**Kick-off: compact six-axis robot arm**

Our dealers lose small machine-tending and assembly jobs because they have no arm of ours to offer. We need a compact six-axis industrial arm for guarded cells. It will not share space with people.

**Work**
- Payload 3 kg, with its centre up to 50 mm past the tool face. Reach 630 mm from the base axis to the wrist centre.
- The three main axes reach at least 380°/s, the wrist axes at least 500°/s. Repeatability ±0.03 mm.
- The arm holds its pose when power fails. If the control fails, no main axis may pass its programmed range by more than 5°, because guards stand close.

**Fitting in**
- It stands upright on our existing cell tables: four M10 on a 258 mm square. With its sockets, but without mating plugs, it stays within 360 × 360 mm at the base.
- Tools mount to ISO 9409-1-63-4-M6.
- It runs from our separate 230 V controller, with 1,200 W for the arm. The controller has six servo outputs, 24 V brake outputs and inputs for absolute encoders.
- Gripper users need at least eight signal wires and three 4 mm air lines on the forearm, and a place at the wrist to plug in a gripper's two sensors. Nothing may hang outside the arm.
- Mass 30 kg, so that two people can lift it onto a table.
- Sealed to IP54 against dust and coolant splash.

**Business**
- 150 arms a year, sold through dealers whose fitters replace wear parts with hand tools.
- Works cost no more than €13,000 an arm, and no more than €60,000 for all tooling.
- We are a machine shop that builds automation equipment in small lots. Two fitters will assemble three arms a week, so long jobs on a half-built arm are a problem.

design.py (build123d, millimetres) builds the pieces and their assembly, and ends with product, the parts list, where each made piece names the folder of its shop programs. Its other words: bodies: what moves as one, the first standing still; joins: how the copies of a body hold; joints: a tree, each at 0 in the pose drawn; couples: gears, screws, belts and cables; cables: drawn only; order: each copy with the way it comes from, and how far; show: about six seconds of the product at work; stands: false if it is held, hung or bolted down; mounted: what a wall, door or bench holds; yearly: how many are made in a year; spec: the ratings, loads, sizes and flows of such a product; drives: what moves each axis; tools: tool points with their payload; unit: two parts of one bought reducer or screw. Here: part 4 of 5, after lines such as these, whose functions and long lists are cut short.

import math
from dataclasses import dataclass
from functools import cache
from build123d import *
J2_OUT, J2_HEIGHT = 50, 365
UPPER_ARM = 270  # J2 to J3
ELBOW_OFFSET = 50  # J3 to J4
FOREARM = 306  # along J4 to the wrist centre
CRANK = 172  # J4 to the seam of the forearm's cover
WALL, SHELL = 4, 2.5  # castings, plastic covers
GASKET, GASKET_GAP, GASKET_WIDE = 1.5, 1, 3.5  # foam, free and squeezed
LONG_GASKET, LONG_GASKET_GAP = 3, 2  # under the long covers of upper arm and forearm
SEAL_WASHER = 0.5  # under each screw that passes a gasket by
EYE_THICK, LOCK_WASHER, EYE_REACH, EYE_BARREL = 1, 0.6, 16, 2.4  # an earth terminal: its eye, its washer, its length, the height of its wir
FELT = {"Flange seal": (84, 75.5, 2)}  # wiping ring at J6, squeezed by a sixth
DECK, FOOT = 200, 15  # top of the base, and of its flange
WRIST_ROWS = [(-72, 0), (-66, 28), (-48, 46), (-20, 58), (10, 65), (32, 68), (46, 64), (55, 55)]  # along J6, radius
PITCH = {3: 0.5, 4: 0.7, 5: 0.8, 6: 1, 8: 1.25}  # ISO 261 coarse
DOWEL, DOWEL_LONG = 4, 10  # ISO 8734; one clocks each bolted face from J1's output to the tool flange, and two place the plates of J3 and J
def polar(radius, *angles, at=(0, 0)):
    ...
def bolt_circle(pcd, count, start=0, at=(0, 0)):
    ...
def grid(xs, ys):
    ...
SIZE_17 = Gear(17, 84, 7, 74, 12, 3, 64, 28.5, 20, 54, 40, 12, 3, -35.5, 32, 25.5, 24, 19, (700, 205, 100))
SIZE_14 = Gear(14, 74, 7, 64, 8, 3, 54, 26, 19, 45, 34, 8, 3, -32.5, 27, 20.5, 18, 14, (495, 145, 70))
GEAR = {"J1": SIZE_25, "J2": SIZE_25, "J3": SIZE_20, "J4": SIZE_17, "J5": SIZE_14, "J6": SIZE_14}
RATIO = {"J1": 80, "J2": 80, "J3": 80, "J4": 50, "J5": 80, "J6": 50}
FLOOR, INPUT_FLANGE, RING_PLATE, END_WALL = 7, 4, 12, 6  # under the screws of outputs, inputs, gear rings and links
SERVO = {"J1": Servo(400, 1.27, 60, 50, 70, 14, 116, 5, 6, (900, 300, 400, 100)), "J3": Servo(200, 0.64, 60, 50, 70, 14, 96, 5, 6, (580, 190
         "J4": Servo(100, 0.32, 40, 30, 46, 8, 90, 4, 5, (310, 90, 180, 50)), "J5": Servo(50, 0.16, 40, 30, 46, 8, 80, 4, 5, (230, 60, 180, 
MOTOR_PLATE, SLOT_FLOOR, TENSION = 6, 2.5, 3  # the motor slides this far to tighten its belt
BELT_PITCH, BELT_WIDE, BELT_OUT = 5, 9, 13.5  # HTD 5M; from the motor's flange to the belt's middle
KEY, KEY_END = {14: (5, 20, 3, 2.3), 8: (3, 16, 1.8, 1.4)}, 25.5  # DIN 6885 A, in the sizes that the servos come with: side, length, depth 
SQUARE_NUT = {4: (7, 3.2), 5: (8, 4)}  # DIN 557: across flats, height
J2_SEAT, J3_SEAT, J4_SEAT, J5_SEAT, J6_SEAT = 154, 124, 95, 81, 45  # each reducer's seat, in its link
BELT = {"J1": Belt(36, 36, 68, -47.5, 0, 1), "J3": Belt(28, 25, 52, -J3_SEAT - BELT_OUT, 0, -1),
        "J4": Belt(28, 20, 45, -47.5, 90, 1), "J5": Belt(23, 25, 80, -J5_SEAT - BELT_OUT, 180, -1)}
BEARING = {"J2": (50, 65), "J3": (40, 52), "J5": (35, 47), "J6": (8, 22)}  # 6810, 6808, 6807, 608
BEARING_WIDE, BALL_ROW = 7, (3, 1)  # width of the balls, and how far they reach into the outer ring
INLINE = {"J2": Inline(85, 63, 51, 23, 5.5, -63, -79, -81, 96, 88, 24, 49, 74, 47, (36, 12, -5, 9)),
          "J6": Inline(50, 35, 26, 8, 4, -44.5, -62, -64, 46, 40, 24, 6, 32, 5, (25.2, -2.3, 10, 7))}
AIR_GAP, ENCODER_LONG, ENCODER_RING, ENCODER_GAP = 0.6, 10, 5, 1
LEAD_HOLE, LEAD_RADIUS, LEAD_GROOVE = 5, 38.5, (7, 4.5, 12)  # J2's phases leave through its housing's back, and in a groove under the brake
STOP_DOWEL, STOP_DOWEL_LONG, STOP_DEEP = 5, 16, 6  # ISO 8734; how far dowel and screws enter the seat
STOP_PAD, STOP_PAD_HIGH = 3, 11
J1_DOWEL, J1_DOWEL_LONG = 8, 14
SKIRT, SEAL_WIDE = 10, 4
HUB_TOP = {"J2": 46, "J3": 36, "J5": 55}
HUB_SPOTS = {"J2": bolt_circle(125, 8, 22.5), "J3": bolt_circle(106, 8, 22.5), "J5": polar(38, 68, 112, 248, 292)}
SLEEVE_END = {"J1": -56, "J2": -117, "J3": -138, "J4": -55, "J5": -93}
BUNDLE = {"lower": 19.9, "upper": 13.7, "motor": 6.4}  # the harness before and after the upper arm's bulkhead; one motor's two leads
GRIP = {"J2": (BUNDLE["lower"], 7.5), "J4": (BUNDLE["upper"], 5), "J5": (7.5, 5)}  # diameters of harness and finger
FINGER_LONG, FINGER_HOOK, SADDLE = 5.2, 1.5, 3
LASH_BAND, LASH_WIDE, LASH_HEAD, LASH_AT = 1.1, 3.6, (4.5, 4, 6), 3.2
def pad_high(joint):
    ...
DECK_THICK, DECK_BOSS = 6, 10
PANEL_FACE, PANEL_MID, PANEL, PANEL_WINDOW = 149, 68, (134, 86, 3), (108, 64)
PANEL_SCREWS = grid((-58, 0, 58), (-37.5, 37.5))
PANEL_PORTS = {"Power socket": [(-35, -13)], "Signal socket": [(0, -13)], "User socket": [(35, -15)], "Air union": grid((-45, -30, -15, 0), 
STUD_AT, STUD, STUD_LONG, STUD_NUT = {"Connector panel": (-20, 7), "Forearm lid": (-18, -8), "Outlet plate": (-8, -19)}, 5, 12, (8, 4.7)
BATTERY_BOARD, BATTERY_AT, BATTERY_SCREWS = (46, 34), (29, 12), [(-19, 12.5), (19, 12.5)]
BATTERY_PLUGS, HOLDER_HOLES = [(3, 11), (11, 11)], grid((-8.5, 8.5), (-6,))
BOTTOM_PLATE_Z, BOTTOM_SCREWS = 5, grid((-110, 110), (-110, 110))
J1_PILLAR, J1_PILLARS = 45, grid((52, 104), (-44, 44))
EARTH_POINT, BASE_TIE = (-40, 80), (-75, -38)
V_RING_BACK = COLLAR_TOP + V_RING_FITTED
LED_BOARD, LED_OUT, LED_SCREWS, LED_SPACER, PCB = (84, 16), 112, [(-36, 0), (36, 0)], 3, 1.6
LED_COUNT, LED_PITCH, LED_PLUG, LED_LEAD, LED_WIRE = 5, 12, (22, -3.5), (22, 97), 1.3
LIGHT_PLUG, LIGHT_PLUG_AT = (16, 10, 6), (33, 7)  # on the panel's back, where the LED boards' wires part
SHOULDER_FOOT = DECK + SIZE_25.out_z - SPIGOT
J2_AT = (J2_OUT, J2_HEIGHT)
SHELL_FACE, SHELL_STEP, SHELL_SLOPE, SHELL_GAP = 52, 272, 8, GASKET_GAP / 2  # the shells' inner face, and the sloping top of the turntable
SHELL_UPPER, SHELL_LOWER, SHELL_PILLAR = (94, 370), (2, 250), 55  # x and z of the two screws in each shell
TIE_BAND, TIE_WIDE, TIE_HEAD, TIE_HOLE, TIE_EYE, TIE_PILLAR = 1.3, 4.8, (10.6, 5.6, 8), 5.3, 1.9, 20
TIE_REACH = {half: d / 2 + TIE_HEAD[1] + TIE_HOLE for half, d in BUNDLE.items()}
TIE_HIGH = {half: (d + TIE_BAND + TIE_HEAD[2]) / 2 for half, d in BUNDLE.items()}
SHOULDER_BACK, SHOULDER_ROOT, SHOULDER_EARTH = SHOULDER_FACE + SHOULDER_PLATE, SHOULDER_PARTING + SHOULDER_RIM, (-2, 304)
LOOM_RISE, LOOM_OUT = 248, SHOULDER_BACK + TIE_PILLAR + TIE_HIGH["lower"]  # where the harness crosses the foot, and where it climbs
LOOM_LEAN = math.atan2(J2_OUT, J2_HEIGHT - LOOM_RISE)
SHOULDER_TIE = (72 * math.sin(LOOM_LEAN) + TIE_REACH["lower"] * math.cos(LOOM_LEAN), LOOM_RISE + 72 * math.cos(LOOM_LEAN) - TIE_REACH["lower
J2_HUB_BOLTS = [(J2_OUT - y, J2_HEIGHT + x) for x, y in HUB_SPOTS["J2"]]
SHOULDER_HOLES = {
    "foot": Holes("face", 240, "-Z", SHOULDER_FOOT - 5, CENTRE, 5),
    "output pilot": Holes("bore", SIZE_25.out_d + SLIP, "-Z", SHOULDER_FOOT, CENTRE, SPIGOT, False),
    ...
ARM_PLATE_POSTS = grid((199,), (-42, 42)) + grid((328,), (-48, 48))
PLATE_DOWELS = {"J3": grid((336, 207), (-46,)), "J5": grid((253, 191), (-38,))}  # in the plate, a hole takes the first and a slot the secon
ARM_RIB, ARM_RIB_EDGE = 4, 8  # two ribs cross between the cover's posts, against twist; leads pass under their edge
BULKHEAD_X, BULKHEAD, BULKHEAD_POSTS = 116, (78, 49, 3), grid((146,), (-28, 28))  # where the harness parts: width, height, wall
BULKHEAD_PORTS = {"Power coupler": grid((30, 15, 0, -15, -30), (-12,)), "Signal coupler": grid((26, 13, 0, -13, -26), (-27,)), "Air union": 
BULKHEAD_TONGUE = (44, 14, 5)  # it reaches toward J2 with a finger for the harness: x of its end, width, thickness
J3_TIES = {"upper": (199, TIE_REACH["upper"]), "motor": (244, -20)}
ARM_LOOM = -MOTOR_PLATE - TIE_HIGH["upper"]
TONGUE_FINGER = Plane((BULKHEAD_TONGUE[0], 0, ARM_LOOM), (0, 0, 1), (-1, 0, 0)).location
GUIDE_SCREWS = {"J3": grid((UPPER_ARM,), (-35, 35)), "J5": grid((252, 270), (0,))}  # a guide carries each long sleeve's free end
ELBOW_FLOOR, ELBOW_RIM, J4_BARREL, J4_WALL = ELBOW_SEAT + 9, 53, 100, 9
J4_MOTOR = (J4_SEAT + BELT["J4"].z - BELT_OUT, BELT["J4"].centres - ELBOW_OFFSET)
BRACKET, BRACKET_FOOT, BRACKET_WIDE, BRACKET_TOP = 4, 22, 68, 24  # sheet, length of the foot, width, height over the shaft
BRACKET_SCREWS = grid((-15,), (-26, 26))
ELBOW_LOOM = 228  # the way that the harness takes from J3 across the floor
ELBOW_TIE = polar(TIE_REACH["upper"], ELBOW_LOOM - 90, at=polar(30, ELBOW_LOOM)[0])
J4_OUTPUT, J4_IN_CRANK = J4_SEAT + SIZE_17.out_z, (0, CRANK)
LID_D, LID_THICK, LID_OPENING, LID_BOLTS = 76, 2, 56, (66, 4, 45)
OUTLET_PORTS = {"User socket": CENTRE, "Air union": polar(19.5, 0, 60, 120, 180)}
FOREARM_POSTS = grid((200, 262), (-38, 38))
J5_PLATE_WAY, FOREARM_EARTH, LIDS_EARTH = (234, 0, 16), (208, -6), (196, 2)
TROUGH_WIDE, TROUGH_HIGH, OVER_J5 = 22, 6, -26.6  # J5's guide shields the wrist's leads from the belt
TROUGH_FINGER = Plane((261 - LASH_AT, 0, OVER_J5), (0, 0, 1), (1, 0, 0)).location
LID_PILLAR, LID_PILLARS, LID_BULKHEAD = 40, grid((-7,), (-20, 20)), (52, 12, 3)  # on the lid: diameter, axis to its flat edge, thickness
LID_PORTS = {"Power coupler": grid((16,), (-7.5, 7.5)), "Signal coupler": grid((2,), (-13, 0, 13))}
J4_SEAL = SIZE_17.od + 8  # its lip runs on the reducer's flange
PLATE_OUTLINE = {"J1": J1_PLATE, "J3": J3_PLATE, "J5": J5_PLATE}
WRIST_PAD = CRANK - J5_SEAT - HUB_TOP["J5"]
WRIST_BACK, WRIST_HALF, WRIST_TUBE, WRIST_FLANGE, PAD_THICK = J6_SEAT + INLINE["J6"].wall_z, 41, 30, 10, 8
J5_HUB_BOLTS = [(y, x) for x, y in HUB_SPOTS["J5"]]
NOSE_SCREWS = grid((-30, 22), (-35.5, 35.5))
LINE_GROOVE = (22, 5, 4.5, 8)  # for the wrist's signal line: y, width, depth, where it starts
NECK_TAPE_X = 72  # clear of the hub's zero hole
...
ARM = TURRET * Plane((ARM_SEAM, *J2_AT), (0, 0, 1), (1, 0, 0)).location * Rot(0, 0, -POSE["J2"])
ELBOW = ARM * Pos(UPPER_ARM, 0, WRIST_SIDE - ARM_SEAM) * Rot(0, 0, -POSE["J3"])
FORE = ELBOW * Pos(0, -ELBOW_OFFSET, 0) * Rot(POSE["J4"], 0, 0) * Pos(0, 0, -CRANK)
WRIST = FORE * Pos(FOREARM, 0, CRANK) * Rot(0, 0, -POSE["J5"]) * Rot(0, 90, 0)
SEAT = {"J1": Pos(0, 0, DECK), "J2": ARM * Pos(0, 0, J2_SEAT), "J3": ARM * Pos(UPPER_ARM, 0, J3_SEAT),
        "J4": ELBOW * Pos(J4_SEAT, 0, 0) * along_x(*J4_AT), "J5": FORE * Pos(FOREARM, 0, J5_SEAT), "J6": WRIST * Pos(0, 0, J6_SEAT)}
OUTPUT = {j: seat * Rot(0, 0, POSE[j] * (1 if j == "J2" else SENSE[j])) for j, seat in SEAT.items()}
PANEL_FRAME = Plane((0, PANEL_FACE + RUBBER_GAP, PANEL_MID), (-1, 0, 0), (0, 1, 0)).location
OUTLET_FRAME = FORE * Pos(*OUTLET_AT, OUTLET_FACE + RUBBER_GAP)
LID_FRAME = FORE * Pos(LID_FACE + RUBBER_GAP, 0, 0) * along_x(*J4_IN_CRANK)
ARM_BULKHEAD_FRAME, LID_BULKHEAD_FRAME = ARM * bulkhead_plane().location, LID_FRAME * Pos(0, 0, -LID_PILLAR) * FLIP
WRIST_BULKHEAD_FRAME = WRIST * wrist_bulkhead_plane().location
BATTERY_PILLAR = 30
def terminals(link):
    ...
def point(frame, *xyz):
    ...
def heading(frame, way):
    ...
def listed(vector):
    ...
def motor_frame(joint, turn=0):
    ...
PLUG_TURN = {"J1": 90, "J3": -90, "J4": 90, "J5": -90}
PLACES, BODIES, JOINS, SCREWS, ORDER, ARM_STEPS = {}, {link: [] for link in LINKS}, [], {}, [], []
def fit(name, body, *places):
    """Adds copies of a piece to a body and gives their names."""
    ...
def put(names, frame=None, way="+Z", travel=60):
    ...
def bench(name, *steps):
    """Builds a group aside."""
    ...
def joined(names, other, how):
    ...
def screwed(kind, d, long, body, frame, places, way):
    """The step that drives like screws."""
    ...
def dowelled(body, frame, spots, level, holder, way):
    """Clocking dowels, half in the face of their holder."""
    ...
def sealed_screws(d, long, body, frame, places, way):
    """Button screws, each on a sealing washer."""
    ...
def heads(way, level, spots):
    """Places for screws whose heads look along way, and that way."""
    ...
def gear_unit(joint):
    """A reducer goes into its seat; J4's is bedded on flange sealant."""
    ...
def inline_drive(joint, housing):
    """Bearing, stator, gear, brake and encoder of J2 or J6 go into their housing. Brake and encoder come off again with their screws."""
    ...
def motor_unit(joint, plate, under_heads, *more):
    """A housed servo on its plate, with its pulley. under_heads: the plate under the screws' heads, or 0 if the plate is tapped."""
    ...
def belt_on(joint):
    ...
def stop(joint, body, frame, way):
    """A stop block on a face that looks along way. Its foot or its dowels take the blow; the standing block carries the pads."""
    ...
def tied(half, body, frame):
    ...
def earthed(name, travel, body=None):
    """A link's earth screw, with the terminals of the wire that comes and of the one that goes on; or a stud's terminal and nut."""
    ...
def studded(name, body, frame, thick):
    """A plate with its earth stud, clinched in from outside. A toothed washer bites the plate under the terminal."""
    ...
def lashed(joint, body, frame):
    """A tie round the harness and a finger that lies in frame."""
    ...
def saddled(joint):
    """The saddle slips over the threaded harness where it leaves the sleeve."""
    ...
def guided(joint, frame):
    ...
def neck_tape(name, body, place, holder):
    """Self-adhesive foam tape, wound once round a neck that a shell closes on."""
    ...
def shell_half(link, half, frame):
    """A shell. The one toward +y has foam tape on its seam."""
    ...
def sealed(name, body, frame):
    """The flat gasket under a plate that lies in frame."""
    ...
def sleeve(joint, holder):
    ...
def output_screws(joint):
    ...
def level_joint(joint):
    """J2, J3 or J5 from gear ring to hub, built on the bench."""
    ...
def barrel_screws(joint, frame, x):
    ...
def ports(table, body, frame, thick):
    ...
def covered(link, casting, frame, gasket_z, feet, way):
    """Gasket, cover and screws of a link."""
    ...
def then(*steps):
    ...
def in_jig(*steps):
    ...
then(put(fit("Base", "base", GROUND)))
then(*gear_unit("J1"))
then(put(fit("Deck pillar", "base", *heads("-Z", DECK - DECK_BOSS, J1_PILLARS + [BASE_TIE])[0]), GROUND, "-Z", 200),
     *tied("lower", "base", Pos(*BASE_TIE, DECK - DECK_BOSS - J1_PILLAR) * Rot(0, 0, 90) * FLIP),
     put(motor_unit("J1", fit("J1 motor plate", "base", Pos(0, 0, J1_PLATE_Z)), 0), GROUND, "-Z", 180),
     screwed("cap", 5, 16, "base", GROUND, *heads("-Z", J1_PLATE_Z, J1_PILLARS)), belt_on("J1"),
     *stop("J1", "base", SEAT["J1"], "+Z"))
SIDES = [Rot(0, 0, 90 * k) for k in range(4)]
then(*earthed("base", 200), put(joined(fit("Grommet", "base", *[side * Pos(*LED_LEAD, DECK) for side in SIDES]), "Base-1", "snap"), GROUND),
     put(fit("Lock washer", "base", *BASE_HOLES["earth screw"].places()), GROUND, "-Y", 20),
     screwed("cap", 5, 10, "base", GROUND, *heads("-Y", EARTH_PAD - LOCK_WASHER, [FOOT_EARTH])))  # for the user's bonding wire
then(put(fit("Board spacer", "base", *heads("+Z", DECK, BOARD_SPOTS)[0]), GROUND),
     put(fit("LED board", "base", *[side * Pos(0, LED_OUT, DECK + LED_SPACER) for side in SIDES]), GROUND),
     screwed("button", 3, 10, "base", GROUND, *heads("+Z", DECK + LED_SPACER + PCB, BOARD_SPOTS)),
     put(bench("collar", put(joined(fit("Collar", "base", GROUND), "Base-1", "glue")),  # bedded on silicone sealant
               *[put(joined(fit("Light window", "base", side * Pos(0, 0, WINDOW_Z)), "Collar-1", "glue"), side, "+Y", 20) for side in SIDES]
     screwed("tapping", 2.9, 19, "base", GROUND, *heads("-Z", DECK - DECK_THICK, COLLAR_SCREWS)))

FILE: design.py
BATTERY_FRAME = PANEL_FRAME * Pos(*BATTERY_AT, 0) * Rot(0, 180, 0)
then(sealed("Panel seal", "base", PANEL_FRAME),
     put(bench("panel", *studded("Connector panel", "base", PANEL_FRAME, PANEL[2]), *ports(PANEL_PORTS, "base", PANEL_FRAME, PANEL[2]),
               put(joined(fit("Light plug", "base", PANEL_FRAME * Pos(*LIGHT_PLUG_AT)), "Connector panel-1", "glue"), PANEL_FRAME, "-Z", 25),
               put(fit("Board pillar", "base", *[BATTERY_FRAME * Pos(x, y, 0) for x, y in BATTERY_SCREWS]), BATTERY_FRAME),
               *sealed_screws(3, 8, "base", BATTERY_FRAME, *heads("-Z", -PANEL[2], BATTERY_SCREWS)),
               put(fit("Battery board", "base", BATTERY_FRAME * Pos(0, 0, BATTERY_PILLAR)), BATTERY_FRAME),
               screwed("button", 3, 8, "base", BATTERY_FRAME, *heads("+Z", BATTERY_PILLAR + PCB, BATTERY_SCREWS))), PANEL_FRAME, "+Z", 45),
     *sealed_screws(4, 10, "base", PANEL_FRAME, *heads("+Z", PANEL[2], PANEL_SCREWS)),
     put(joined(fit("Bottom seal", "base", Pos(0, 0, BOTTOM_PLATE_Z + GASKET_GAP - GASKET)), "Base-1", "glue"), GROUND, "-Z", 20),
     put(fit("Bottom plate", "base", Pos(0, 0, BOTTOM_PLATE_Z - 2)), GROUND, "-Z", 20),
     *sealed_screws(4, 10, "base", GROUND, *heads("-Z", BOTTOM_PLATE_Z - 2, BOTTOM_SCREWS)))

# Shoulder and J2
TIE_FRAME = TURRET * Plane((SHOULDER_BACK, *SHOULDER_TIE), (0, math.sin(LOOM_LEAN), math.cos(LOOM_LEAN)), (1, 0, 0)).location * Rot(0, 0, 180)
then(put(bench("shoulder", put(fit("Shoulder", "shoulder", TURRET)), sleeve("J1", "Shoulder-1"),
               *stop("J1", "shoulder", TURRET * Pos(0, 0, SHOULDER_FOOT), "-Z"),
               *[put(fit("Shell pillar", "shoulder", TURRET * h.places()[0]), TURRET, h.way, 30)
                 for h in (SHOULDER_HOLES["front rib screw"], SHOULDER_HOLES["rear rib screw"])]), GROUND, "+Z", 110),
     output_screws("J1"))
then(put(level_joint("J2"), TURRET, "-X", 200),
     screwed("cap", 5, 20, "shoulder", TURRET, *heads("+X", SHOULDER_BACK, J2_HUB_BOLTS)),
     put(fit("Tie pillar", "shoulder", TIE_FRAME), TIE_FRAME), *tied("lower", "shoulder", TIE_FRAME * Pos(0, 0, TIE_PILLAR)), *earthed("shoulder", 60))
then(neck_tape("Shoulder neck tape", "shoulder", TURRET * Pos(SHELL_FACE + 2.3, 0, 0) * along_x(*J2_AT), "J2 hub-1"))
for half, way in (("front", "-Y"), ("rear", "+Y")):
    then(put(shell_half("shoulder", half, TURRET), TURRET, way, 180),
         *[step for spot, foot, seat in SHELL_BOSSES[half] for step in sealed_screws(4, round(abs(seat - foot) + 6), "shoulder", TURRET, *heads(way, seat, [spot]))])
then({"put": fit("Collar seal", "shoulder", TURRET * Pos(0, 0, V_RING_BACK)), "in_place": "opened"})  # stretched over the shoulder

# Upper arm and J3. From here to the flange the arm is built in a jig.
in_jig(put(fit("Upper arm", "upper arm", ARM)))
in_jig(put(level_joint("J3"), ARM, "+Z", 150), barrel_screws("J3", ARM, UPPER_ARM))
J3_TIE_FRAMES = {"upper": ARM * Pos(*J3_TIES["upper"], -MOTOR_PLATE) * Rot(0, 180, 0), "motor": ARM * Pos(*J3_TIES["motor"], 0)}
in_jig(dowelled("upper arm", ARM, PLATE_DOWELS["J3"], 0, "Upper arm-1", "-Z"),
       put(motor_unit("J3", fit("J3 motor plate", "upper arm", ARM * FLIP), SLOT_FLOOR, *tied("motor", "upper arm", J3_TIE_FRAMES["motor"])), ARM, "-Z", 120),
       screwed("cap", 4, 12, "upper arm", ARM, *heads("-Z", -MOTOR_PLATE, ARM_PLATE_POSTS)),
       belt_on("J3"), *guided("J3", ARM), *tied("upper", "upper arm", J3_TIE_FRAMES["upper"]))
in_jig(put(bench("arm bulkhead", put(fit("Arm bulkhead", "upper arm", ARM)), *ports(BULKHEAD_PORTS, "upper arm", ARM_BULKHEAD_FRAME, BULKHEAD[2])), ARM, "-Z"),
       screwed("cap", 4, 10, "upper arm", ARM, *heads("-Z", -BULKHEAD[2], BULKHEAD_POSTS)))

# Elbow and J4
BRACKET_FRAME = ELBOW * Pos(*J4_MOTOR, 0)
in_jig(put(fit("Elbow housing", "elbow", ELBOW), ELBOW, "+Z", 40), screwed("cap", 4, 16, "elbow", ELBOW, *heads("+Z", ELBOW_FLOOR, HUB_SPOTS["J3"])))
in_jig(*tied("upper", "elbow", ELBOW * Pos(*ELBOW_TIE[0], ELBOW_FLOOR) * Rot(0, 0, ELBOW_LOOM - 180)), *earthed("elbow", 110), *gear_unit("J4"))
in_jig(put(motor_unit("J4", fit("J4 motor bracket", "elbow", BRACKET_FRAME), BRACKET), ELBOW, "+Z", 120),
       screwed("cap", 4, 12, "elbow", BRACKET_FRAME, *heads("+Z", ELBOW_FLOOR + BRACKET, BRACKET_SCREWS)), belt_on("J4"))

# Forearm
J4_SEAL_FRAME = FORE * Pos(J4_SEAT + 1 + SKIRT, 0, 0) * along_x(*J4_IN_CRANK) * FLIP
in_jig(put(bench("forearm", put(fit("Forearm", "forearm", FORE)), sleeve("J4", "Forearm-1"),
                 put(joined(fit("J4 lip seal", "forearm", J4_SEAL_FRAME), "Forearm-1", "press"), FORE, "-X", 70)), FORE, "+X", 85), output_screws("J4"), *saddled("J4"))
LID = bench("lid", *studded("Forearm lid", "forearm", LID_FRAME, LID_THICK),
            put(fit("Lid pillar", "forearm", *[LID_FRAME * Pos(x, y, -LID_PILLAR) for x, y in LID_PILLARS]), LID_FRAME, "-Z"),
            *sealed_screws(3, 8, "forearm", LID_FRAME, *heads("+Z", LID_THICK, LID_PILLARS)),
            put(bench("lid bulkhead", put(fit("Lid bulkhead", "forearm", LID_BULKHEAD_FRAME)), *ports(LID_PORTS, "forearm", LID_BULKHEAD_FRAME, LID_BULKHEAD[2])), LID_BULKHEAD_FRAME),
            screwed("button", 3, 8, "forearm", LID_BULKHEAD_FRAME, *heads("+Z", LID_BULKHEAD[2], LID_PILLARS)))
in_jig(sealed("Lid seal", "forearm", LID_FRAME), put(LID, FORE, "+X", 70), *sealed_screws(3, 8, "forearm", LID_FRAME, *heads("+Z", LID_THICK, bolt_circle(*LID_BOLTS))))

# Wrist, J6 and J5
NOSE = bench("nose", put(fit("Wrist nose", "wrist", WRIST)),
             {"put": joined(fit("Lead splice", "wrist", WRIST * Pos(SPLICE_X, LINE_GROOVE[0], NOSE_FLOOR)), "Wrist nose-1", "glue"),
              "path": [listed(heading(WRIST, "-X") * SPLICE_X), listed(heading(WRIST, "+Z") * 30)]},
             put(joined(fit("Tool socket", "wrist", *[WRIST * p for p in NOSE_HOLES["sockets"].places()]), "Wrist nose-1", "glue"), WRIST, "+X", 20),
             put(fit("Socket cap", "wrist", *[WRIST * p for p in NOSE_HOLES["sockets"].places()]), WRIST, "+X", 20),
             put(joined(fit("Wrist switch", "wrist", WRIST * NOSE_HOLES["switch"].places()[0]), "Wrist nose-1", "glue"), WRIST, "+X", 20),
             put(joined(fit("Flange seal", "wrist", WRIST * Pos(0, 0, NOSE_BLOCK[3] - BEZEL_DEEP)), "Wrist nose-1", "glue"), WRIST, "+Z", 20),
             put(joined(fit("Flange ring", "wrist", WRIST), "Wrist nose-1", "glue"), WRIST, "+Z", 20))
J6_UNIT = bench("wrist", put(fit("Wrist housing", "wrist", WRIST)),
                put(joined(fit("Wrist grommet", "wrist", WRIST * WRIST_HOLES["motor lead"].places()[0]), "Wrist housing-1", "snap"), WRIST, "-X", 20),
                *inline_drive("J6", "Wrist housing-1"), *earthed("wrist", 20), put(NOSE, WRIST),
                screwed("tapping", 2.9, 19, "wrist", WRIST, *heads("-Z", J6_SEAT - WRIST_FLANGE, NOSE_SCREWS)),
                put(fit("Wrist bulkhead", "wrist", WRIST), WRIST, "+Y", 30),
                screwed("button", 3, 8, "wrist", WRIST, WRIST_HOLES["bulkhead screws"].places(-WRIST_BULKHEAD[2]), "+Y"),
                *ports(WRIST_PORTS, "wrist", WRIST_BULKHEAD_FRAME, WRIST_BULKHEAD[2]),
                put(fit("Flange adapter", "flange", OUTPUT["J6"]), WRIST),
                screwed("cap", 3, 8, "flange", OUTPUT["J6"], ADAPTER_HOLES["screw seats"].places(ADAPTER_HOLES["screw seats"].depth), "+Z"),
                dowelled("flange", OUTPUT["J6"], TOOL_DOWEL, TOOL_BACK, "Flange adapter-1", "+Z"),
                put(fit("Tool flange", "flange", OUTPUT["J6"]), WRIST),
                screwed("cap", 5, 12, "flange", OUTPUT["J6"], TOOL_HOLES["screw seats"].places(TOOL_HOLES["screw seats"].depth), "+Z"))
WELLS = {half: WRIST_HOLES[f"{half} shell screws"] for half in ("upper", "lower")}
HAND = bench("wrist with J5", put(level_joint("J5")), *saddled("J5"), put(J6_UNIT, WRIST, "-X"),
             screwed("cap", 4, 16, "wrist", WRIST, *heads("-X", WRIST_PAD - PAD_THICK, J5_HUB_BOLTS)),
             neck_tape("Wrist neck tape", "wrist", WRIST * Pos(NECK_TAPE_X, 0, 0) * along_x(0, 0), "J5 hub-1"),
             neck_tape("Nose tape", "wrist", WRIST * Pos(0, 0, WRIST_ROWS[-1][0] - SHELL), "Wrist nose-1"),
             *[step for half, wells in WELLS.items()
               for step in (put(shell_half("wrist", half, WRIST), WRIST, wells.way), *sealed_screws(3, 8, "wrist", WRIST, wells.places(-3), wells.way))])
in_jig(put(HAND, FORE, "+Z", 200), barrel_screws("J5", FORE, FOREARM))
in_jig(dowelled("forearm", FORE, PLATE_DOWELS["J5"], 0, "Forearm-1", "-Z"),
       put(motor_unit("J5", fit("J5 motor plate", "forearm", FORE * FLIP), SLOT_FLOOR, *earthed("forearm", 90), *earthed("lids", 90, "forearm")), FORE, "-Z", 100),
       screwed("cap", 4, 12, "forearm", FORE, *heads("-Z", -MOTOR_PLATE, FOREARM_POSTS)), belt_on("J5"), *guided("J5", FORE), lashed("J5", "forearm", FORE * TROUGH_FINGER))
in_jig(sealed("Lid seal", "forearm", OUTLET_FRAME),
       put(bench("outlets", *studded("Outlet plate", "forearm", OUTLET_FRAME, LID_THICK), *ports(OUTLET_PORTS, "forearm", OUTLET_FRAME, LID_THICK)), FORE, "+Z", 30),
       *sealed_screws(3, 8, "forearm", OUTLET_FRAME, *heads("+Z", LID_THICK, bolt_circle(*LID_BOLTS))))

# Covers, and the finished arm onto J2
in_jig(*covered("elbow", "Elbow housing-1", ELBOW, ELBOW_RIM, ELBOW_COVER_FEET, "+Z"), *covered("forearm", "Forearm-1", FORE, -LONG_GASKET, FOREARM_COVER_FEET, "-Z"))
then(put(bench("arm", *ARM_STEPS), ARM, "-Z", 120), barrel_screws("J2", ARM, 0), *earthed("upper arm", 50), lashed("J2", "upper arm", ARM * TONGUE_FINGER),
     *covered("upper arm", "Upper arm-1", ARM, -LONG_GASKET, ARM_COVER_FEET, "-Z"))

# ---------------------------------------------------------------- harness
def route(body, frame, radius, *corners):
    """Stations (body, point, direction) along straight runs with round bends."""
    corners = [point(frame, *corner) for corner in corners]
    ways = [(b - a).normalized() for a, b in zip(corners, corners[1:])]
    stations = [(body, corners[0], ways[0])]
    for corner, a, b in zip(corners[1:], ways, ways[1:]):
        half = math.radians(a.get_angle(b)) / 2
        reach, bulge = radius * math.tan(half), radius / math.cos(half) - radius
        bend = [(corner - a * reach, a), (corner + (b - a).normalized() * bulge, (a + b).normalized()), (corner + b * reach, b)]
        stations += [(body, at, way) for at, way in bend[:: 1 if half > 0.45 else 2] if (at - stations[-1][1]).length > 1]
    return stations + [(body, corners[-1], ways[-1])]


def backward(stations):
    return [(body, at, -way) for body, at, way in stations[::-1]]


def onward(stations, frame, radius, ahead, *corners):
    """The stations, then a straight run ahead, and on by the corners."""
    body, at, way = stations[-1]
    return stations + route(body, frame, radius, *[tuple(point(frame.inverse(), *(at + way * run))) for run in (0, ahead)], *corners)[1:]


def strand(stations, beside):
    """One lead of a bundle: it keeps its place beside the bundle's middle line."""
    last, laid = stations[0][2], []
    for body, at, way in stations:
        if last.cross(way).length > 1e-6:
            beside = beside.rotate(Axis((0, 0, 0), last.cross(way)), last.get_angle(way))
        laid.append((body, at + beside, way))
        last = way
    return laid


def into(mouth, frame, run):
    """The last two corners of a lead that runs straight into a mouth."""
    return [tuple(point(frame.inverse() * mouth, 0, 0, z)) for z in (run, 0)]


def out_of(body, mouth):
    return [(body, mouth.position, heading(mouth, "+Z"))]


def port_mouth(frame, table, thick, name, k, behind=True):
    """An end of a socket, union or coupler."""
    return frame * Pos(*table[name][k], thick) * (Pos(0, 0, -PORT[name][4]) * Rot(0, 180, 0) if behind else Pos(0, 0, PORT[name][3]))


def from_panel(name, k=0, shift=(0, 0)):
    return out_of("base", port_mouth(PANEL_FRAME, PANEL_PORTS, PANEL[2], name, k) * Pos(*shift))


def on_outlet(name, k=0):
    return port_mouth(OUTLET_FRAME, OUTLET_PORTS, LID_THICK, name, k)


def on_bulkhead(link, lead, behind):
    frame, table, thick, leads = COUPLED[link]
    name, row = next((name, row) for name, row in zip(table, leads) if lead in row)
    return port_mouth(frame, table, thick, name, row.index(lead), behind)


def on_motor(lead):
    joint, kind = lead.split()
    if joint in SERVO:
        return motor_frame(joint, PLUG_TURN[joint]) * servo_outlet(SERVO[joint], kind).location
    m = INLINE[joint]
    x, y, mouth, _ = m.outlet
    return SEAT[joint] * Plane((x, y, m.wall_z - m.brake_long - ENCODER_LONG + mouth), z_dir=(0, 0, mouth)).location


def on_earth(link, k=0):
    return terminals(link)[k] * Plane((0, EYE_REACH, EYE_BARREL), z_dir=(0, 1, 0)).location


def cable(d, colour, *runs):
    return {"d": d, "finish": f"{colour} plastic", "through": [[body, listed(at), listed(way)] for run in runs for body, at, way in run]}


def lead(name, *runs):
    kind = next(kind for kind in LEAD_KINDS if kind in name)
    return cable(*LEAD_KINDS[kind], *runs)


LEAD_KINDS = {"J1 power": (4, "orange"), "J2 power": (4, "orange"), "power": (3, "orange"), "signal": (3, "green"), "user": (4, "grey"), "tool": (3, "grey"),
              "air": (4, "blue"), "earth": (2.2, "green and yellow")}
LEAD_BEND, LOOP_BEND, TUBE_BEND, EARTH_BEND = 10, 9.6, 13, 7.5
# Each lead's place in the bundle: y and z in the upper arm, and x and y in the forearm's crank.
LAY = {"air 0": (-4.4, -1.6), "air 1": (-1.9, 4.3), "air 2": (2.1, 4.2), "air 3": (2.8, -3.8), "user": (1.8, 0.2), "earth": (-3.1, -4.7), "shoulder earth": (7.3, -3.6),
       "J2 power": (-5.9, 5.2), "J3 power": (-7.7, -3.1), "J4 power": (-4.6, 1.9), "J5 power": (-1.8, 0.8), "J6 power": (4.8, 1.9),
       "J2 signal": (4.4, 7), "J3 signal": (-4.2, -7.2), "J4 signal": (-0.5, -5.2), "J5 signal": (-0.9, -2.2), "J6 signal": (5.1, -1.1)}
WRIST_LAY = dict(zip(("J6 power", "earth", "tool", "J6 signal"), grid((-1.6, 1.6), (-1.6, 1.6))))
AIR = [f"air {k}" for k in range(4)]
COUPLED = {"upper arm": (ARM_BULKHEAD_FRAME, BULKHEAD_PORTS, BULKHEAD[2], ([f"J{n} power" for n in range(2, 7)], [f"J{n} signal" for n in range(3, 7)] + ["user"], AIR)),
           "forearm": (LID_BULKHEAD_FRAME, LID_PORTS, LID_BULKHEAD[2], (["J5 power", "J6 power"], ["J5 signal", "J6 signal", "tool"])),
           "wrist": (WRIST_BULKHEAD_FRAME, WRIST_PORTS, WRIST_BULKHEAD[2], (["J6 power"],))}
LOOP_X, LOOP_Z = BASE_TIE[0] - TIE_REACH["lower"], DECK - DECK_BOSS - J1_PILLAR - TIE_HIGH["lower"]
OVER_J3, TIE_OUT = -37, FLOOR + SADDLE + LASH_AT
J3_LEADS = (J3_TIES["motor"][1] - TIE_REACH["motor"], TIE_HIGH["motor"])
ELBOW_Z, ELBOW_TURN = ELBOW_FLOOR + TIE_HIGH["upper"], polar(57, ELBOW_LOOM)[0]

# All that ends on the panel has slack, so that the panel can be drawn out 80 mm for the cell.
TO_TIE = (route("base", GROUND, 30, (0, 56, PANEL_MID), (0, 25, PANEL_MID), (LOOP_X, 25, PANEL_MID), (LOOP_X, 25, LOOP_Z), (LOOP_X, -72, LOOP_Z), (0, -72, 70), (0, 0, 70), (0, 0, 112))
          + route("shoulder", TURRET, 20, (0, 0, 225), (0, 0, LOOM_RISE), (LOOM_OUT, 0, LOOM_RISE), (LOOM_OUT, 0.7 * J2_OUT, LOOM_RISE + 0.7 * (J2_HEIGHT - LOOM_RISE))))
TO_J2 = (TO_TIE + route("shoulder", TURRET, 20, (LOOM_OUT, 0, LOOM_RISE), (LOOM_OUT, *J2_AT), (76, *J2_AT))[1:] + route("upper arm", ARM, 20, (0, 0, 46), (0, 0, 40)))
TO_BULKHEAD = TO_J2 + route("upper arm", ARM, 35, (0, 0, 30), (0, 0, ARM_LOOM), (BULKHEAD_TONGUE[0], 0, ARM_LOOM))
TO_J4 = (route("upper arm", ARM, 17.5, (184, 0, ARM_LOOM), (208, 0, ARM_LOOM), (232, 0, OVER_J3), (UPPER_ARM, 0, OVER_J3), (UPPER_ARM, 0, -12))
         + route("elbow", ELBOW, 18.5, (0, 0, -58), (0, 0, ELBOW_Z), (*ELBOW_TURN, ELBOW_Z), (ELBOW_TURN[0], -ELBOW_OFFSET, 0), (-15, -ELBOW_OFFSET, 0)))
TO_FOREARM = TO_J4 + route("forearm", FORE, 20, (J4_OUTPUT, 0, CRANK), (J4_OUTPUT + TIE_OUT, 0, CRANK))
TO_J5_PLATE = route("forearm", FORE, 11, (192, -6, 100), (192, -6, 75), (J5_PLATE_WAY[0], 0, 18), (J5_PLATE_WAY[0], 0, 5))
TO_WRIST = onward(TO_J5_PLATE, FORE, 11, 5 - OVER_J5, (FOREARM, 0, OVER_J5), (FOREARM, 0, -8)) + route("wrist", WRIST, 11, (70, 0, 0), (CRANK - J5_SEAT - SIZE_14.out_z - TIE_OUT, 0, 0))


def lower(name, as_far_as=TO_BULKHEAD):
    """A lead from the panel through J1 and J2."""
    socket = "User socket" if name == "user" else "Signal socket" if "signal" in name else "Power socket"
    start = from_panel("Air union", int(name[-1])) if "air" in name else from_panel(socket, 0, LAY[name])
    return start + backward(strand(backward(TO_BULKHEAD), heading(ARM, (0, *LAY[name]))))[: len(as_far_as)]


def upper(name, as_far_as=TO_FOREARM):
    """A lead from the upper arm through J3 and J4."""
    return strand(as_far_as, heading(ARM, (0, *LAY[name])))


def outer(name):
    """A lead down the forearm's crank and through J5."""
    return strand(TO_WRIST, heading(FORE, (*WRIST_LAY[name], 0)))


def from_bulkhead(name):
    return out_of("upper arm", on_bulkhead("upper arm", name, True))


def to_lid(name, side):
    """From J4's tie a lead makes a slack loop to one side, and comes up to its plug."""
    stations, mouth = upper(name), on_bulkhead("forearm", name, False)
    (x, y, z), (start, _, level) = into(mouth, FORE, LOOP_BEND)[0], point(FORE.inverse(), *stations[-1][1])
    return onward(stations, FORE, LOOP_BEND, x - start, (x, side, level), (x, side, z - 20), (x, y, z - 20), *into(mouth, FORE, LOOP_BEND))[:-1]


def from_lid(name, *corners):
    """A lead turns down behind the lid's bulkhead."""
    mouth = on_bulkhead("forearm", name, True)
    y = into(mouth, FORE, 0)[0][1]
    return onward(out_of("forearm", mouth), FORE, LEAD_BEND, 13, (190, y, 128), *corners)


def earth_wire(link, frame, stations, ahead, *corners):
    """It leaves a link's second terminal and joins a bundle."""
    return lead("earth", backward(onward(backward(stations), frame, EARTH_BEND, ahead, *corners, *into(on_earth(link, 1), frame, 10))))


def bonding_wire(name, body, frame, screw, *corners):
    """From a plate's stud to an earth screw, with slack to draw the plate out."""
    return lead("earth", onward(out_of(body, on_earth(name)), frame, EARTH_BEND, EARTH_BEND + 1.5, *corners, *into(screw, frame, EARTH_BEND + 2)))


def to_light_plug(pin):
    """One of the two wires from the user socket."""
    (x, y), (long, _, high), (u, v) = LIGHT_PLUG_AT, LIGHT_PLUG, PANEL_PORTS["User socket"][0]
    end = x + long / 2
    return route("base", PANEL_FRAME * Pos(0, pin, 0), 5, (u + 4, v, PANEL[2] - PORT["User socket"][4]), (u + 4, v, -21), (end + 7, y, -21), (end + 7, y, -high / 2), (end, y, -high / 2))


def from_light_plug(k, pin):
    """One of the eight wires to the LED boards, as far as under the battery board."""
    (x, y), (long, _, high) = LIGHT_PLUG_AT, LIGHT_PLUG
    end = x - long / 2
    middle = route("base", PANEL_FRAME, 8, (end, y, -high / 2), (end - 10, y, -high / 2), (end - 7, -12, -26), (end - 7, -13, -38))
    return strand(middle, heading(PANEL_FRAME, (0, 2 * k - 3, pin)))


def to_led_board(k, pin):
    plug = (LED_PLUG[0], LED_OUT + LED_PLUG[1])
    return route("base", SIDES[k] * Pos(pin, 0, 0), 5, (*LED_LEAD, DECK - 22), (*LED_LEAD, DECK + 15.5), (*plug, DECK + 15.5), (*plug, DECK + LED_SPACER + PCB + 4))

def j2_phase(shift):
    """From the winding, under the brake, past it and under the ribs to the bulkhead."""
    m = INLINE["J2"]
    groove, (x, y, z) = J2_SEAT + m.wall_z + 1, into(on_bulkhead("upper arm", "J2 power", True), ARM, 0)[0]
    return route("upper arm", ARM * Pos(0, shift, 0), 5.2, (LEAD_RADIUS, 0, J2_SEAT + m.stack_z - m.winding), (LEAD_RADIUS, 0, groove), (55, 0, groove),
                 *[(*spot, ARM_RIB_EDGE / 2) for spot in ((55, 0), (130, -37), (160, -37))], (160, y, z), (x, y, z))


def j6_phase(angle):
    """One of the winding's three leads, which lie in a sleeve from the grommet to the wrist's bulkhead."""
    (x, y, z), plug = into(on_bulkhead("wrist", "J6 power", False), WRIST, 13)
    twist = route("wrist", WRIST, 6, (2 - INLINE["J6"].od / 2, 0, J6_LEAD_Z), (x, 0, J6_LEAD_Z), (x, y, z), plug)
    return strand(twist, heading(WRIST, (0, *polar(0.7, angle)[0])))


def from_splice(x, y, slant, end, lift=0):
    """A lead in the wrist's nose."""
    return route("wrist", WRIST * Pos(0, 0, lift), 6.5, (SPLICE_X + SPLICE[0], y, SPLICE_Z), (x - slant, y, SPLICE_Z), (x + slant, end, NOSE_PORTS_Z), (NOSE_BLOCK[0] - 7, end, NOSE_PORTS_Z))


PAIR, PHASES = ((-1, "red"), (1, "black")), ("brown", "black", "grey")
SPLICE_Z = NOSE_FLOOR + SPLICE[2] / 2

# The controller stands apart, with the fuses of all rails. Its two-channel stop circuit cuts the six servo stages and the brake rail.
# The arm is not force-limited and works behind a guard.
# Rail through the power socket (18 phases and 3 earths on 26 contacts, 12 A peak each):
#   servo phases, 230 V from the controller's stages: J1 2.6 A (7.8 peak), J2 4.5 A (9), J3 1.6 A (4.8), J4 0.9 A (2.7), J5 0.6 A (1.8), J6 0.8 A (2.4)
# Rails through the signal socket (36 cores, 6 screens and 4 battery wires on 55 contacts):
#   24 V, 2.5 A from the controller's brake outputs: six brakes
#   5 V, 0.9 A from its encoder inputs: six encoders; 3.6 V, 0.1 mA from the battery board keeps their turn counts for two years
# A lead is a twist of thin-walled ETFE cores in PTFE tape, greased where it twists. Each axis has two, which share no plug:
#   orange power lead, three phases: 0.75 mm2 (cores 1.6 across) to J1 and J2, 0.34 mm2 (1.2) to J3 ... J6
#   green signal lead, screened: brake, 5 V, data and battery pairs of 0.1 mm2 (0.7); the encoder reports the winding's thermistor
# Earth wires of 1.5 mm2 reach a screw on every link, and a stud on the panel, the lid and the outlet plate: 0.04 ohm from the socket to the furthest.
# The user socket (24 V, 1.5 A) gives two pins to the controller's status output (24 V, 0.1 A) for the four LED boards, and twelve to the
# forearm's socket: 24 V and 0 V (0.25 mm2, cores 1.0 across), eight signals, and one more for each of the gripper's two sensors (0.1 mm2, 0.7).
# Seven of these go on in the tool lead: 24 V, 0 V, the two sensors' own, and three of the eight for the sockets' second signals and the switch.
# Four blue tubes carry air. Leads and tubes all part at the upper arm's bulkhead: the arm comes off J2, and a new J3 belt passes over their ends.
# J1's belt passes over the panel once the motor, the lights and the earth wires are freed, and J5's over the leads from the lid.
# For J4's, the lines are freed in the forearm and drawn back through its one short sleeve.
# The leads are threaded outward one by one, plug first, and then the bare tubes; together they fill under half of each sleeve.
# The leads of J5, J6 and the tool have slack, and are plugged in with the lid eased out by 30; those from J4, through the outlet plate's opening.
# The plugs on the motors' sockets are left out
CABLES = [
    lead("J1 power", onward(from_panel("Power socket", 0, (7, 3)), GROUND, 15, 45, (100, 92, 73), (100, 55, 73), *into(on_motor("J1 power"), GROUND, 44))),
    lead("J1 signal", onward(from_panel("Signal socket", 0, (7, -5)), GROUND, 15, 50, (100, 87, 32), (100, 55, 32), *into(on_motor("J1 signal"), GROUND, 44))),
    *[lead(name, lower(name), backward(out_of("upper arm", on_bulkhead("upper arm", name, False)))) for names in COUPLED["upper arm"][3] for name in names],
    *[cable(1.6, colour, j2_phase(shift)) for colour, shift in zip(PHASES, (-1.6, 0, 1.6))],
    lead("J2 signal", onward(lower("J2 signal", TO_J2), ARM, LEAD_BEND, 28, *into(on_motor("J2 signal"), ARM, 22))),
    *[lead(name, onward(from_bulkhead(name), ARM, LEAD_BEND, 22, (184, y + 12, J3_LEADS[1]), (230, y, J3_LEADS[1]), (x, y, J3_LEADS[1]), *into(on_motor(name), ARM, 18)))
      for name, x, y in (("J3 power", 270, J3_LEADS[0] + 1.6), ("J3 signal", 258, J3_LEADS[0] - 1.6))],
    *[lead(name, from_bulkhead(name), onward(upper(name, TO_J4[:-3]), ELBOW, LEAD_BEND, ahead, *into(on_motor(name), ELBOW, 24))) for name, ahead in (("J4 power", 54), ("J4 signal", 50))],
    *[lead(name, from_bulkhead(name), to_lid(name, side)) for name, side in (("J5 power", 27), ("J5 signal", 33), ("J6 power", -27), ("J6 signal", -31))],
    *[lead(name, from_lid(name, *into(on_motor(name), FORE, 13))) for name in ("J5 power", "J5 signal")],
    *[cable(1.2, colour, j6_phase(angle)) for colour, angle in zip(PHASES, (90, 210, 330))],
    lead("J6 power", from_lid("J6 power", (190, -7.5, 120)),
         onward(outer("J6 power"), WRIST, LOOP_BEND, 13, (44, 10, -25), (20, 24, -25), (20, 42, -25), *into(on_bulkhead("wrist", "J6 power", True), WRIST, 10.5))),
    lead("J6 signal", from_lid("J6 signal", (190, 0, 120)), onward(outer("J6 signal"), WRIST, LEAD_BEND, 13, (43, -2.3, -24), *into(on_motor("J6 signal"), WRIST, 14))),
    lead("earth", onward(from_panel("Power socket", 0, (0, 8)), GROUND, LEAD_BEND, 60, (EARTH_POINT[0], 70, 110), (EARTH_POINT[0], 112, 125), *into(on_earth("base"), GROUND, 16))),
    lead("earth", onward(lower("shoulder earth", TO_TIE), TURRET, EARTH_BEND, 10, (95, 0, 345), (88, SHOULDER_EARTH[0], 276), *into(on_earth("shoulder"), TURRET, 12))),
    lead("earth", onward(lower("earth"), ARM, EARTH_BEND, 10, *into(on_earth("upper arm"), ARM, 10))),
    earth_wire("upper arm", ARM, onward(upper("earth", TO_J4), ELBOW, EARTH_BEND, 30, *into(on_earth("elbow"), ELBOW, 16)), 12, (158, -44, -22), (135, -44, -22)),
    earth_wire("elbow", ELBOW, [("elbow", at - way * 85, way) for _, at, way in upper("earth")[-2:-1]]
               + onward(upper("earth")[-2:], FORE, EARTH_BEND, 9, (160, -26, 100), (195, -24, 45), *into(on_earth("forearm"), FORE, 9)), 16),
    earth_wire("forearm", FORE, onward(outer("earth")[len(TO_J5_PLATE) - 1:], WRIST, EARTH_BEND, 10, (49, -3, -19), *into(on_earth("wrist"), WRIST, 17)), 22, (210, 18, 27)),
    bonding_wire("Connector panel", "base", GROUND, on_earth("base", 1), (45, 62, 78), (10, 62, 110), (-18, 93, 130)),
    bonding_wire("Forearm lid", "forearm", FORE, on_earth("lids", 0), (176, 32, 192), (176, 26, 110), (190, 25, 45)),
    bonding_wire("Outlet plate", "forearm", FORE, on_earth("lids", 1), (177, -19, 205), (150, -34, 192), (182, -35, 165), (172, -26, 130), (186, -27, 60), (198, -19, 30)),
    lead("user", from_bulkhead("user"), onward(upper("user"), FORE, TUBE_BEND, 11, *into(on_outlet("User socket"), FORE, 12))),
    lead("tool", onward(out_of("forearm", on_outlet("User socket") * Pos(3, -4)), FORE, LEAD_BEND, 9, (136, -14, 190), *into(on_bulkhead("forearm", "tool", False), FORE, 12))),
    lead("tool", from_lid("tool", (190, -12, 120)),
         onward(outer("tool"), WRIST, LEAD_BEND, 11, *[(x, LINE_GROOVE[0], z) for x, z in ((46, 2), (33.4, 20), (33.4, SPLICE_Z), (SPLICE_X, SPLICE_Z))])),
    cable(2, "grey", from_splice(63, 24.2, 4, NOSE_SOCKETS[1])),  # four cores to each socket
    cable(2, "grey", from_splice(62, 22, 0, NOSE_SOCKETS[0])),
    *[cable(0.9, colour, from_splice(59.7, 19.8, 0, NOSE_SWITCH, 0.6 * pin)) for pin, colour in PAIR],
    *[lead(name, from_bulkhead(name), onward(upper(name), FORE, TUBE_BEND, ahead, *into(on_outlet("Air union", k), FORE, 13))) for k, (name, ahead) in enumerate(zip(AIR, (8, 10, 14, 17)))],
    *[cable(LED_WIRE, colour, to_light_plug(pin)) for pin, colour in PAIR],
    *[cable(LED_WIRE, colour, from_light_plug(k, pin), route("base", Pos(pin, 0, 0), 20, *way), to_led_board(k, pin))
      for pin, colour in PAIR
      for k, way in enumerate((((-20, 90, 55), (-15, 45, 52), (15, 60, 120)), ((-36, 85, 52), (-60, 40, 45), (-115, 50, 60), (-110, 36, 145)),
                               ((-36, 70, 48), (-45, -97, 45), (-25, -97, 135)), ((-18, 90, 50), (-10, 50, 50), (40, 85, 150), (78, 40, 176), (98, 12, 171))))],
    *[cable(1.3, colour, route("base", BATTERY_FRAME * Pos(pin, 0, 0), 8, (*plug, BATTERY_PILLAR + PCB + 4), (*plug, high), (x, -19, high), (x, -19, PORT["Signal socket"][4] - PANEL[2])))
      for plug, x, high in zip(BATTERY_PLUGS, (24, 28), (58, 63)) for pin, colour in PAIR],
]


# ---------------------------------------------------------------- pieces
def threads(*holes):
    return [{"male": False, "d": h.d, "pitch": PITCH[h.d], "from": listed(a), "to": listed(b)} for h in holes for a, b in zip(h.points(), h.points(h.depth))]


def thread(male, d, pitch, start, end):
    return {"male": male, "d": d, "pitch": pitch, "from": [0, 0, start], "to": [0, 0, end]}


def made(material, finish, *names):
    return {name: {"folder": name.lower().replace(" ", "_"), "material": material, "finish": finish} for name in names}


def bought(what, material, finish, grams, **more):
    return {"bought": what, "material": material, "finish": finish, "grams": grams, **more}


def pillar(d, long, stud, grams):
    ends = [thread(True, d, PITCH[d], 0, -stud), thread(False, d, PITCH[d], long, long - 12)] if stud else [thread(False, d, PITCH[d], long, 0)]
    return bought(f"hexagon standoff M{d} x {long}" + ", male and female" * bool(stud), "steel", "zinc steel", grams, threads=ends)


# N m: rated at 2000 rpm, permissible average, repeated peak
GEAR_TORQUE = {"J1": (63, 87, 137), "J2": (82, 113, 178), "J3": (44, 61, 96), "J4": (16, 26, 34), "J5": (7.8, 11, 23), "J6": (5.4, 6.9, 18)}
# N m, W at 3000 rpm, top rpm, brake N m, grams
INLINE_DATA = {"J2": (2.3, 720, 6000, 3, (420, 190, 520, 70, 70, 25)), "J6": (0.25, 80, 8000, 0.5, (75, 30, 170, 13, 20, 5))}
LIP_SEAL = {joint: (GEAR[joint].hub_d, GEAR[joint].seal_d) for joint in HUB_TOP} | {"J4": (SIZE_17.od, J4_SEAL)}


def drive_pieces(joint):
    g, (rated, average, peak) = GEAR[joint], GEAR_TORQUE[joint]
    unit = (f"strain wave reducer with crossed roller bearing, hollow unit {g.size}{' high torque' * (joint in ('J2', 'J3'))}, {RATIO[joint]} to 1, "
            f"{rated} N m at 2000 rpm, {average} N m permissible average, {peak} N m peak, bore {g.bore}, with its own shaft seals")
    unit += ", oil-filled" * (g.size >= 20)  # at full speed J1 to J3 turn a little faster than grease allows; the unit comes filled and closed
    pieces = {"reducer housing": bought(unit, "alloy steel", "grey steel", g.grams[0]),
              "reducer output": bought(unit, "bearing steel", "bright steel", g.grams[1], threads=threads(output_threads(g))),
              "wave generator": bought(unit, "alloy steel", "bright steel", g.grams[2], threads=threads(input_threads(g)))}
    if joint in SERVO:
        s, belt = SERVO[joint], BELT[joint]
        unit = f"AC servo motor {s.watts} W, 230 V, {s.torque} N m at 3000 rpm, 7500 rpm at most, {s.square} mm flange, keyed shaft, with 24 V holding brake and multi-turn absolute encoder"
        pieces |= {"servo stator": bought(unit, "aluminium, silicon steel and copper", "black paint", s.grams[0]),
                   "servo rotor": bought(unit, "steel with neodymium magnets", "bright steel", s.grams[1]),
                   "servo brake": bought(unit, "steel", "grey steel", s.grams[2]),
                   "servo encoder": bought(unit, "PBT-GF30", "#b02020 plastic", s.grams[3]),
                   "motor pulley": bought(f"timing pulley HTD 5M, {belt.driver} teeth, 9 mm belt, bore {s.shaft} with keyway, for {joint}", "aluminium", "aluminium", round(belt.driver**2 / 16),
                                          threads=threads(*pulley_threads(s.shaft).values())),
                   "belt": bought(f"timing belt HTD 5M, {BELT_WIDE} wide, endless, {belt.teeth * BELT_PITCH} long", "rubber", "black rubber", round(0.15 * belt.teeth))}
    else:
        m, (torque, watts, top, brake_torque, grams) = INLINE[joint], INLINE_DATA[joint]
        motor = f"frameless AC servo motor {m.od} x {m.stack}, bore {m.bore}, {torque} N m, {watts} W at 3000 rpm, wound for {top} rpm at 230 V, with thermistor"
        brake = f"spring-applied brake {brake_torque} N m, 24 V, 8000 rpm, floating disc with bore {m.tail_d} and flats {m.flats}, {m.brake_d} x {m.brake_long}, with friction flange"
        encoder = f"multi-turn absolute magnetic encoder, bore {m.tail_d}, 19 bit, 5 V"
        pieces |= {"motor stator": bought(motor, "silicon steel and potted copper", "copper", grams[0]), "motor rotor": bought(motor, "steel ring with neodymium magnets", "nickel", grams[1]),
                   "brake body": bought(brake, "mild steel S235", "zinc steel", grams[2]), "brake disc": bought(brake, "steel", "blackened steel", grams[3]),
                   "encoder head": bought(encoder, "aluminium", "green paint", grams[4]), "encoder ring": bought(encoder, "steel", "blackened steel", grams[5], threads=threads(ring_thread(m)))}
    if joint in BEARING:
        bore, d = BEARING[joint]
        ring = {"bought": "BEARING 608"} if joint == "J6" else bought(f"thin section ball bearing {bore} x {d} x {BEARING_WIDE}, sealed", "bearing steel", "bright steel", round(0.45 * bore))
        pieces |= {"bearing outer ring": ring, "bearing inner ring": ring}
    if joint in LIP_SEAL:
        shaft, seat = LIP_SEAL[joint]
        pieces["lip seal"] = bought(f"rotary lip seal {shaft} x {seat} x {SEAL_WIDE}, turned to size", "rubber NBR", "#5a5d5f rubber", round(shaft / 25))
    return {f"{joint} {name}": piece for name, piece in pieces.items()}


SILVER, BLACK = "#b4b9ba paint", "#2b2b2f paint"
PIECES = {
    **made("aluminium A356", SILVER, "Base", "Upper arm", "Forearm"),
    **made("aluminium A356", BLACK, "Elbow housing"),
    **made("aluminium A356", "aluminium", "Shoulder"),
    **made("aluminium 6061-T6", SILVER, "J2 drum", "J5 drum", *[f"{j} {part}" for j in HUB_TOP for part in ("gear ring", "hub")]),
    **made("aluminium 6061-T6", "aluminium", "Wrist housing", "Flange ring", *[f"{j} motor plate" for j in PLATE_OUTLINE]),
    **made("acetal (POM)", "white plastic", "Lid bulkhead", *[f"{j} cable sleeve" for j in SLEEVE_END]),
    **made("aluminium 7075-T6", "aluminium", "Flange adapter", *[f"{j} driven pulley" for j in BELT], *[f"{j} stop block" for j in HUB_TOP]),
    **made("steel C45", "bright steel", "J2 rotor shaft", "J6 rotor shaft", "J1 stop block"),
    **made("stainless steel 303", "stainless steel", "Tool flange"),
    **made("aluminium 5052-H32", "aluminium", "Bottom plate", "Connector panel", "Outlet plate", "Forearm lid", "J4 motor bracket"),
    **made("ABS", BLACK, "Shoulder shell front", "Shoulder shell rear", "Elbow cover"),
    **made("ABS", "#2f3538 plastic", "Collar"),  # this and the next are moulded: printed, their long sealing rims would warp
    **made("ABS", "#35332f plastic", "Upper arm cover"),
    **made("ABS", "#d6d5cf paint", "Forearm cover"),
    **made("PA12", BLACK, "Wrist shell upper", "Wrist shell lower", "Wrist nose"),
    **made("PA12", "white plastic", "Arm bulkhead", "Wrist bulkhead", "J4 cable saddle", "J5 cable saddle", *[f"{j} cable guide" for j in GUIDE_SCREWS]),
    **made("acrylic", "#eef0ff plastic", "Light window"),
    **made("foam", "black foam", "Bottom seal", "Upper arm gasket", "Elbow gasket"),
    **made("foam", "#c4c5c1 foam", "Forearm gasket"),
    **made("rubber EPDM", "black rubber", "Panel seal", "Lid seal"),
    **made("felt", "black felt", *FELT),
    **made("FR4", "green", "LED board", "Battery board"),
    **{name: piece for joint in GEAR for name, piece in drive_pieces(joint).items()},
    **SCREWS,
    "Set screw, thread lock": {"bought": "ISO4026 M4x6"},
    **{f"Shaft key {side}": bought(f"parallel key DIN 6885 A, {side} x {side} x {long}", "steel C45", "bright steel", round(side * side * long / 135, 1)) for side, long, *_ in KEY.values()},
    "Encoder set screw, thread lock": {"bought": "ISO4026 M3x6"},
    **{f"Motor nut M{d}": bought(f"square nut DIN 557, M{d}", "steel", "zinc steel", round(d**3 / 80, 1), threads=[thread(False, d, PITCH[d], 0, -high)]) for d, (_, high) in SQUARE_NUT.items()},
    **{name: bought(f"hardened dowel pin ISO 8734, {d} x {long}", "bearing steel", "bright steel", round(d * d * long / 162, 1))
       for name, d, long in (("Clocking dowel", DOWEL, DOWEL_LONG), ("Stop dowel", STOP_DOWEL, STOP_DOWEL_LONG), ("J1 stop dowel", J1_DOWEL, J1_DOWEL_LONG))},
    **{name: bought(f"self-adhesive polyurethane buffer strip, 95 Shore A, {pad_high(joint)} x {STOP_PAD}, cut to length", "polyurethane rubber", "#b5651d rubber", grams)
       for name, joint, grams in (("Stop pad", "J2", 0.3), ("J1 stop pad", "J1", 0.8))},
    "Deck pillar": pillar(5, J1_PILLAR, 8, 19),
    "Shell pillar": pillar(4, SHELL_PILLAR, 6, 19),
    "Tie pillar": pillar(5, TIE_PILLAR, 8, 8),
    "Board pillar": pillar(3, BATTERY_PILLAR, 0, 5),
    "Lid pillar": pillar(3, LID_PILLAR, 0, 6),
    "Board spacer": bought("spacer sleeve 6 x 3.2 x 3", "aluminium", "aluminium", 0.2),
    "Grommet": bought("rubber sealing grommet for an 8 mm hole and two 1.3 mm wires, 6 mm panel", "rubber EPDM", "black rubber", 0.7),
    "Wrist grommet": bought("rubber grommet for a 6 mm hole, bore 2.7, 5 mm panel", "silicone rubber", "black rubber", 0.3),
    "Collar seal": bought("V-ring VL-220, axial lip seal for shafts of 210 to 233, fitted width 8", "rubber NBR", "#2b2b2f rubber", 30),
    "Light plug": bought("keyed wire-to-wire plug with its socket, 8 ways, 50 V, 2 A, on an adhesive mount", "PA66", "white plastic", 1.5),
    **{f"Sealing washer M{d}": bought(f"captive nylon sealing washer {d + 0.1} x {2 * d} x {SEAL_WASHER}", "PA66", "white plastic", 0.02) for d in (3, 4)},
    "Lock washer": bought("toothed lock washer 5.3 x 10", "spring steel", "zinc steel", 0.2),
    "Earth stud": {"bought": f"STUD M{STUD}x{STUD_LONG}", "finish": "zinc steel"},
    "Earth nut": {"bought": f"ISO4032 M{STUD}", "finish": "zinc steel"},
    **{f"{joint} cable tie": bought(f"nylon cable tie {LASH_WIDE} wide, 180 N, drawn round the harness at {joint} and cut flush", "PA66", "white plastic", 0.4) for joint in GRIP},
    "Earth terminal": bought("crimp ring terminal M5, 1.5 mm2, tinned", "copper", "tin", 1.5),
    **{f"Harness tie {half}": bought(f"nylon cable tie 4.8 wide with M5 screw eye, 220 N, drawn round {d} and cut flush", "PA66", "white plastic", 1) for half, d in BUNDLE.items()},
    **{f"{link} seam tape {which}": bought(f"self-adhesive closed-cell foam tape 2.5 x 1.5, cut for the {link.lower()}'s {which} seam", "foam", "black foam", 0.1)
       for link in ("Shoulder", "Wrist") for which in ("short", "long")},
    **{f"{where} tape": bought(f"self-adhesive closed-cell foam tape 5 x 1.5, cut for the {where.lower()}", "foam", "black foam", 0.3) for where in ("Shoulder neck", "Wrist neck", "Nose")},
    "Lead splice": bought("potted three-way lead splice, 7 cores, 30 V, 1.5 A", "PA6", "black plastic", 0.6),
    **{name: bought(f"keyed push-pull feed-through with its two plugs, {PORT[name][6]} contacts, {rating}", "brass", "nickel", grams, threads=[thread(True, *PORT[name][:2], 0, -8)])
       for name, rating, grams in (("Power coupler", "400 V, 10 A", 14), ("Signal coupler", "50 V, 1.5 A", 9))},
    **{name: bought(what, "brass", "nickel", grams, threads=[thread(True, *PORT[name][:2], 0, -PORT[name][4])])
       for name, what, grams in (("Power socket", "keyed power panel connector, 26 contacts, 600 V, 12 A, leading earth contacts", 70),
                                 ("Signal socket", "keyed signal panel connector, 55 contacts, 50 V, 3 A", 70),
                                 ("User socket", "circular connector M12 A, 17 pins, panel, 30 V, 1.5 A", 18), ("Air union", "push-in bulkhead union for 4 mm air tube", 9))},
    **{f"{name} nut": bought(f"panel nut M{d} x {pitch}", "brass", "nickel", round(d / 4 - 1.2, 1), threads=[thread(False, d, pitch, 0, -3.5)]) for name, (d, pitch, *_) in PORT.items()},
    "Tool socket": bought("circular connector M8 A, 4 pins, plain barrel for bonding in, 30 V, 3 A", "brass", "nickel", 6, threads=[thread(False, 8, 1, 9, 3)]),
    "Socket cap": bought("protective screw cap for M8 sockets", "PA6", "black plastic", 1.5, threads=[thread(True, 8, 1, 9, 4)]),
    "Wrist switch": bought("sealed hand lever switch, plain barrel for bonding in, 30 V, 0.1 A", "brass", "black plastic", 4),  # a user input; body and lever are one piece
}


def copies(name, piece):
    return [place * piece for place in PLACES[name]]


if __name__ == "__main__":
    assembly = Compound(children=[
        *copies("Base", make_base()),  # Base
        *copies("J1 reducer housing", make_reducer_housing(GEAR["J1"])),  # J1 reducer housing
        *copies("J1 reducer output", make_reducer_output(GEAR["J1"])),  # J1 reducer output
        *copies("J1 wave generator", make_reducer_input(GEAR["J1"])),  # J1 wave generator
        *copies("J1 driven pulley", make_driven_pulley("J1")),  # J1 driven pulley
        *copies("Deck pillar", make_pillar(5, J1_PILLAR, 8)),  # Deck pillar
        *copies("Harness tie lower", make_harness_tie("lower")),  # Harness tie lower
        *copies("J1 motor plate", make_motor_plate("J1")),  # J1 motor plate
        *copies("J1 servo stator", make_servo_stator(SERVO["J1"])),  # J1 servo stator
        *copies("J1 servo brake", make_servo_brake(SERVO["J1"])),  # J1 servo brake
        *copies("J1 servo encoder", make_servo_encoder(SERVO["J1"])),  # J1 servo encoder
        *copies("J1 servo rotor", make_servo_rotor(SERVO["J1"])),  # J1 servo rotor
        *copies("Shaft key 5", make_shaft_key(SERVO["J1"].shaft)),  # Shaft key 5
        *copies("J1 motor pulley", make_motor_pulley("J1")),  # J1 motor pulley
        *copies("J1 belt", make_belt(BELT["J1"])),  # J1 belt
        *copies("J1 stop block", make_stop_block("J1")),  # J1 stop block
        *copies("J1 stop dowel", make_dowel(J1_DOWEL, J1_DOWEL_LONG)),  # J1 stop dowel
        *copies("Stop dowel", make_dowel(STOP_DOWEL, STOP_DOWEL_LONG)),  # Stop dowel
        *copies("Clocking dowel", make_dowel(DOWEL, DOWEL_LONG)),  # Clocking dowel
        *copies("J1 stop pad", make_stop_pad("J1")),  # J1 stop pad
        *copies("Earth terminal", make_earth_terminal()),  # Earth terminal
        *copies("Lock washer", make_lock_washer()),  # Lock washer
        *copies("Grommet", make_grommet("Grommet")),  # Grommet
        *copies("Board spacer", tube(6, 3.2, 0, LED_SPACER)),  # Board spacer
        *copies("LED board", make_led_board()),  # LED board
        *copies("Collar", make_collar()),  # Collar
        *copies("Light window", make_light_window()),  # Light window
        *copies("Collar seal", make_v_ring()),  # Collar seal
        *copies("Panel seal", make_panel_seal()),  # Panel seal
        *copies("Connector panel", make_connector_panel()),  # Connector panel
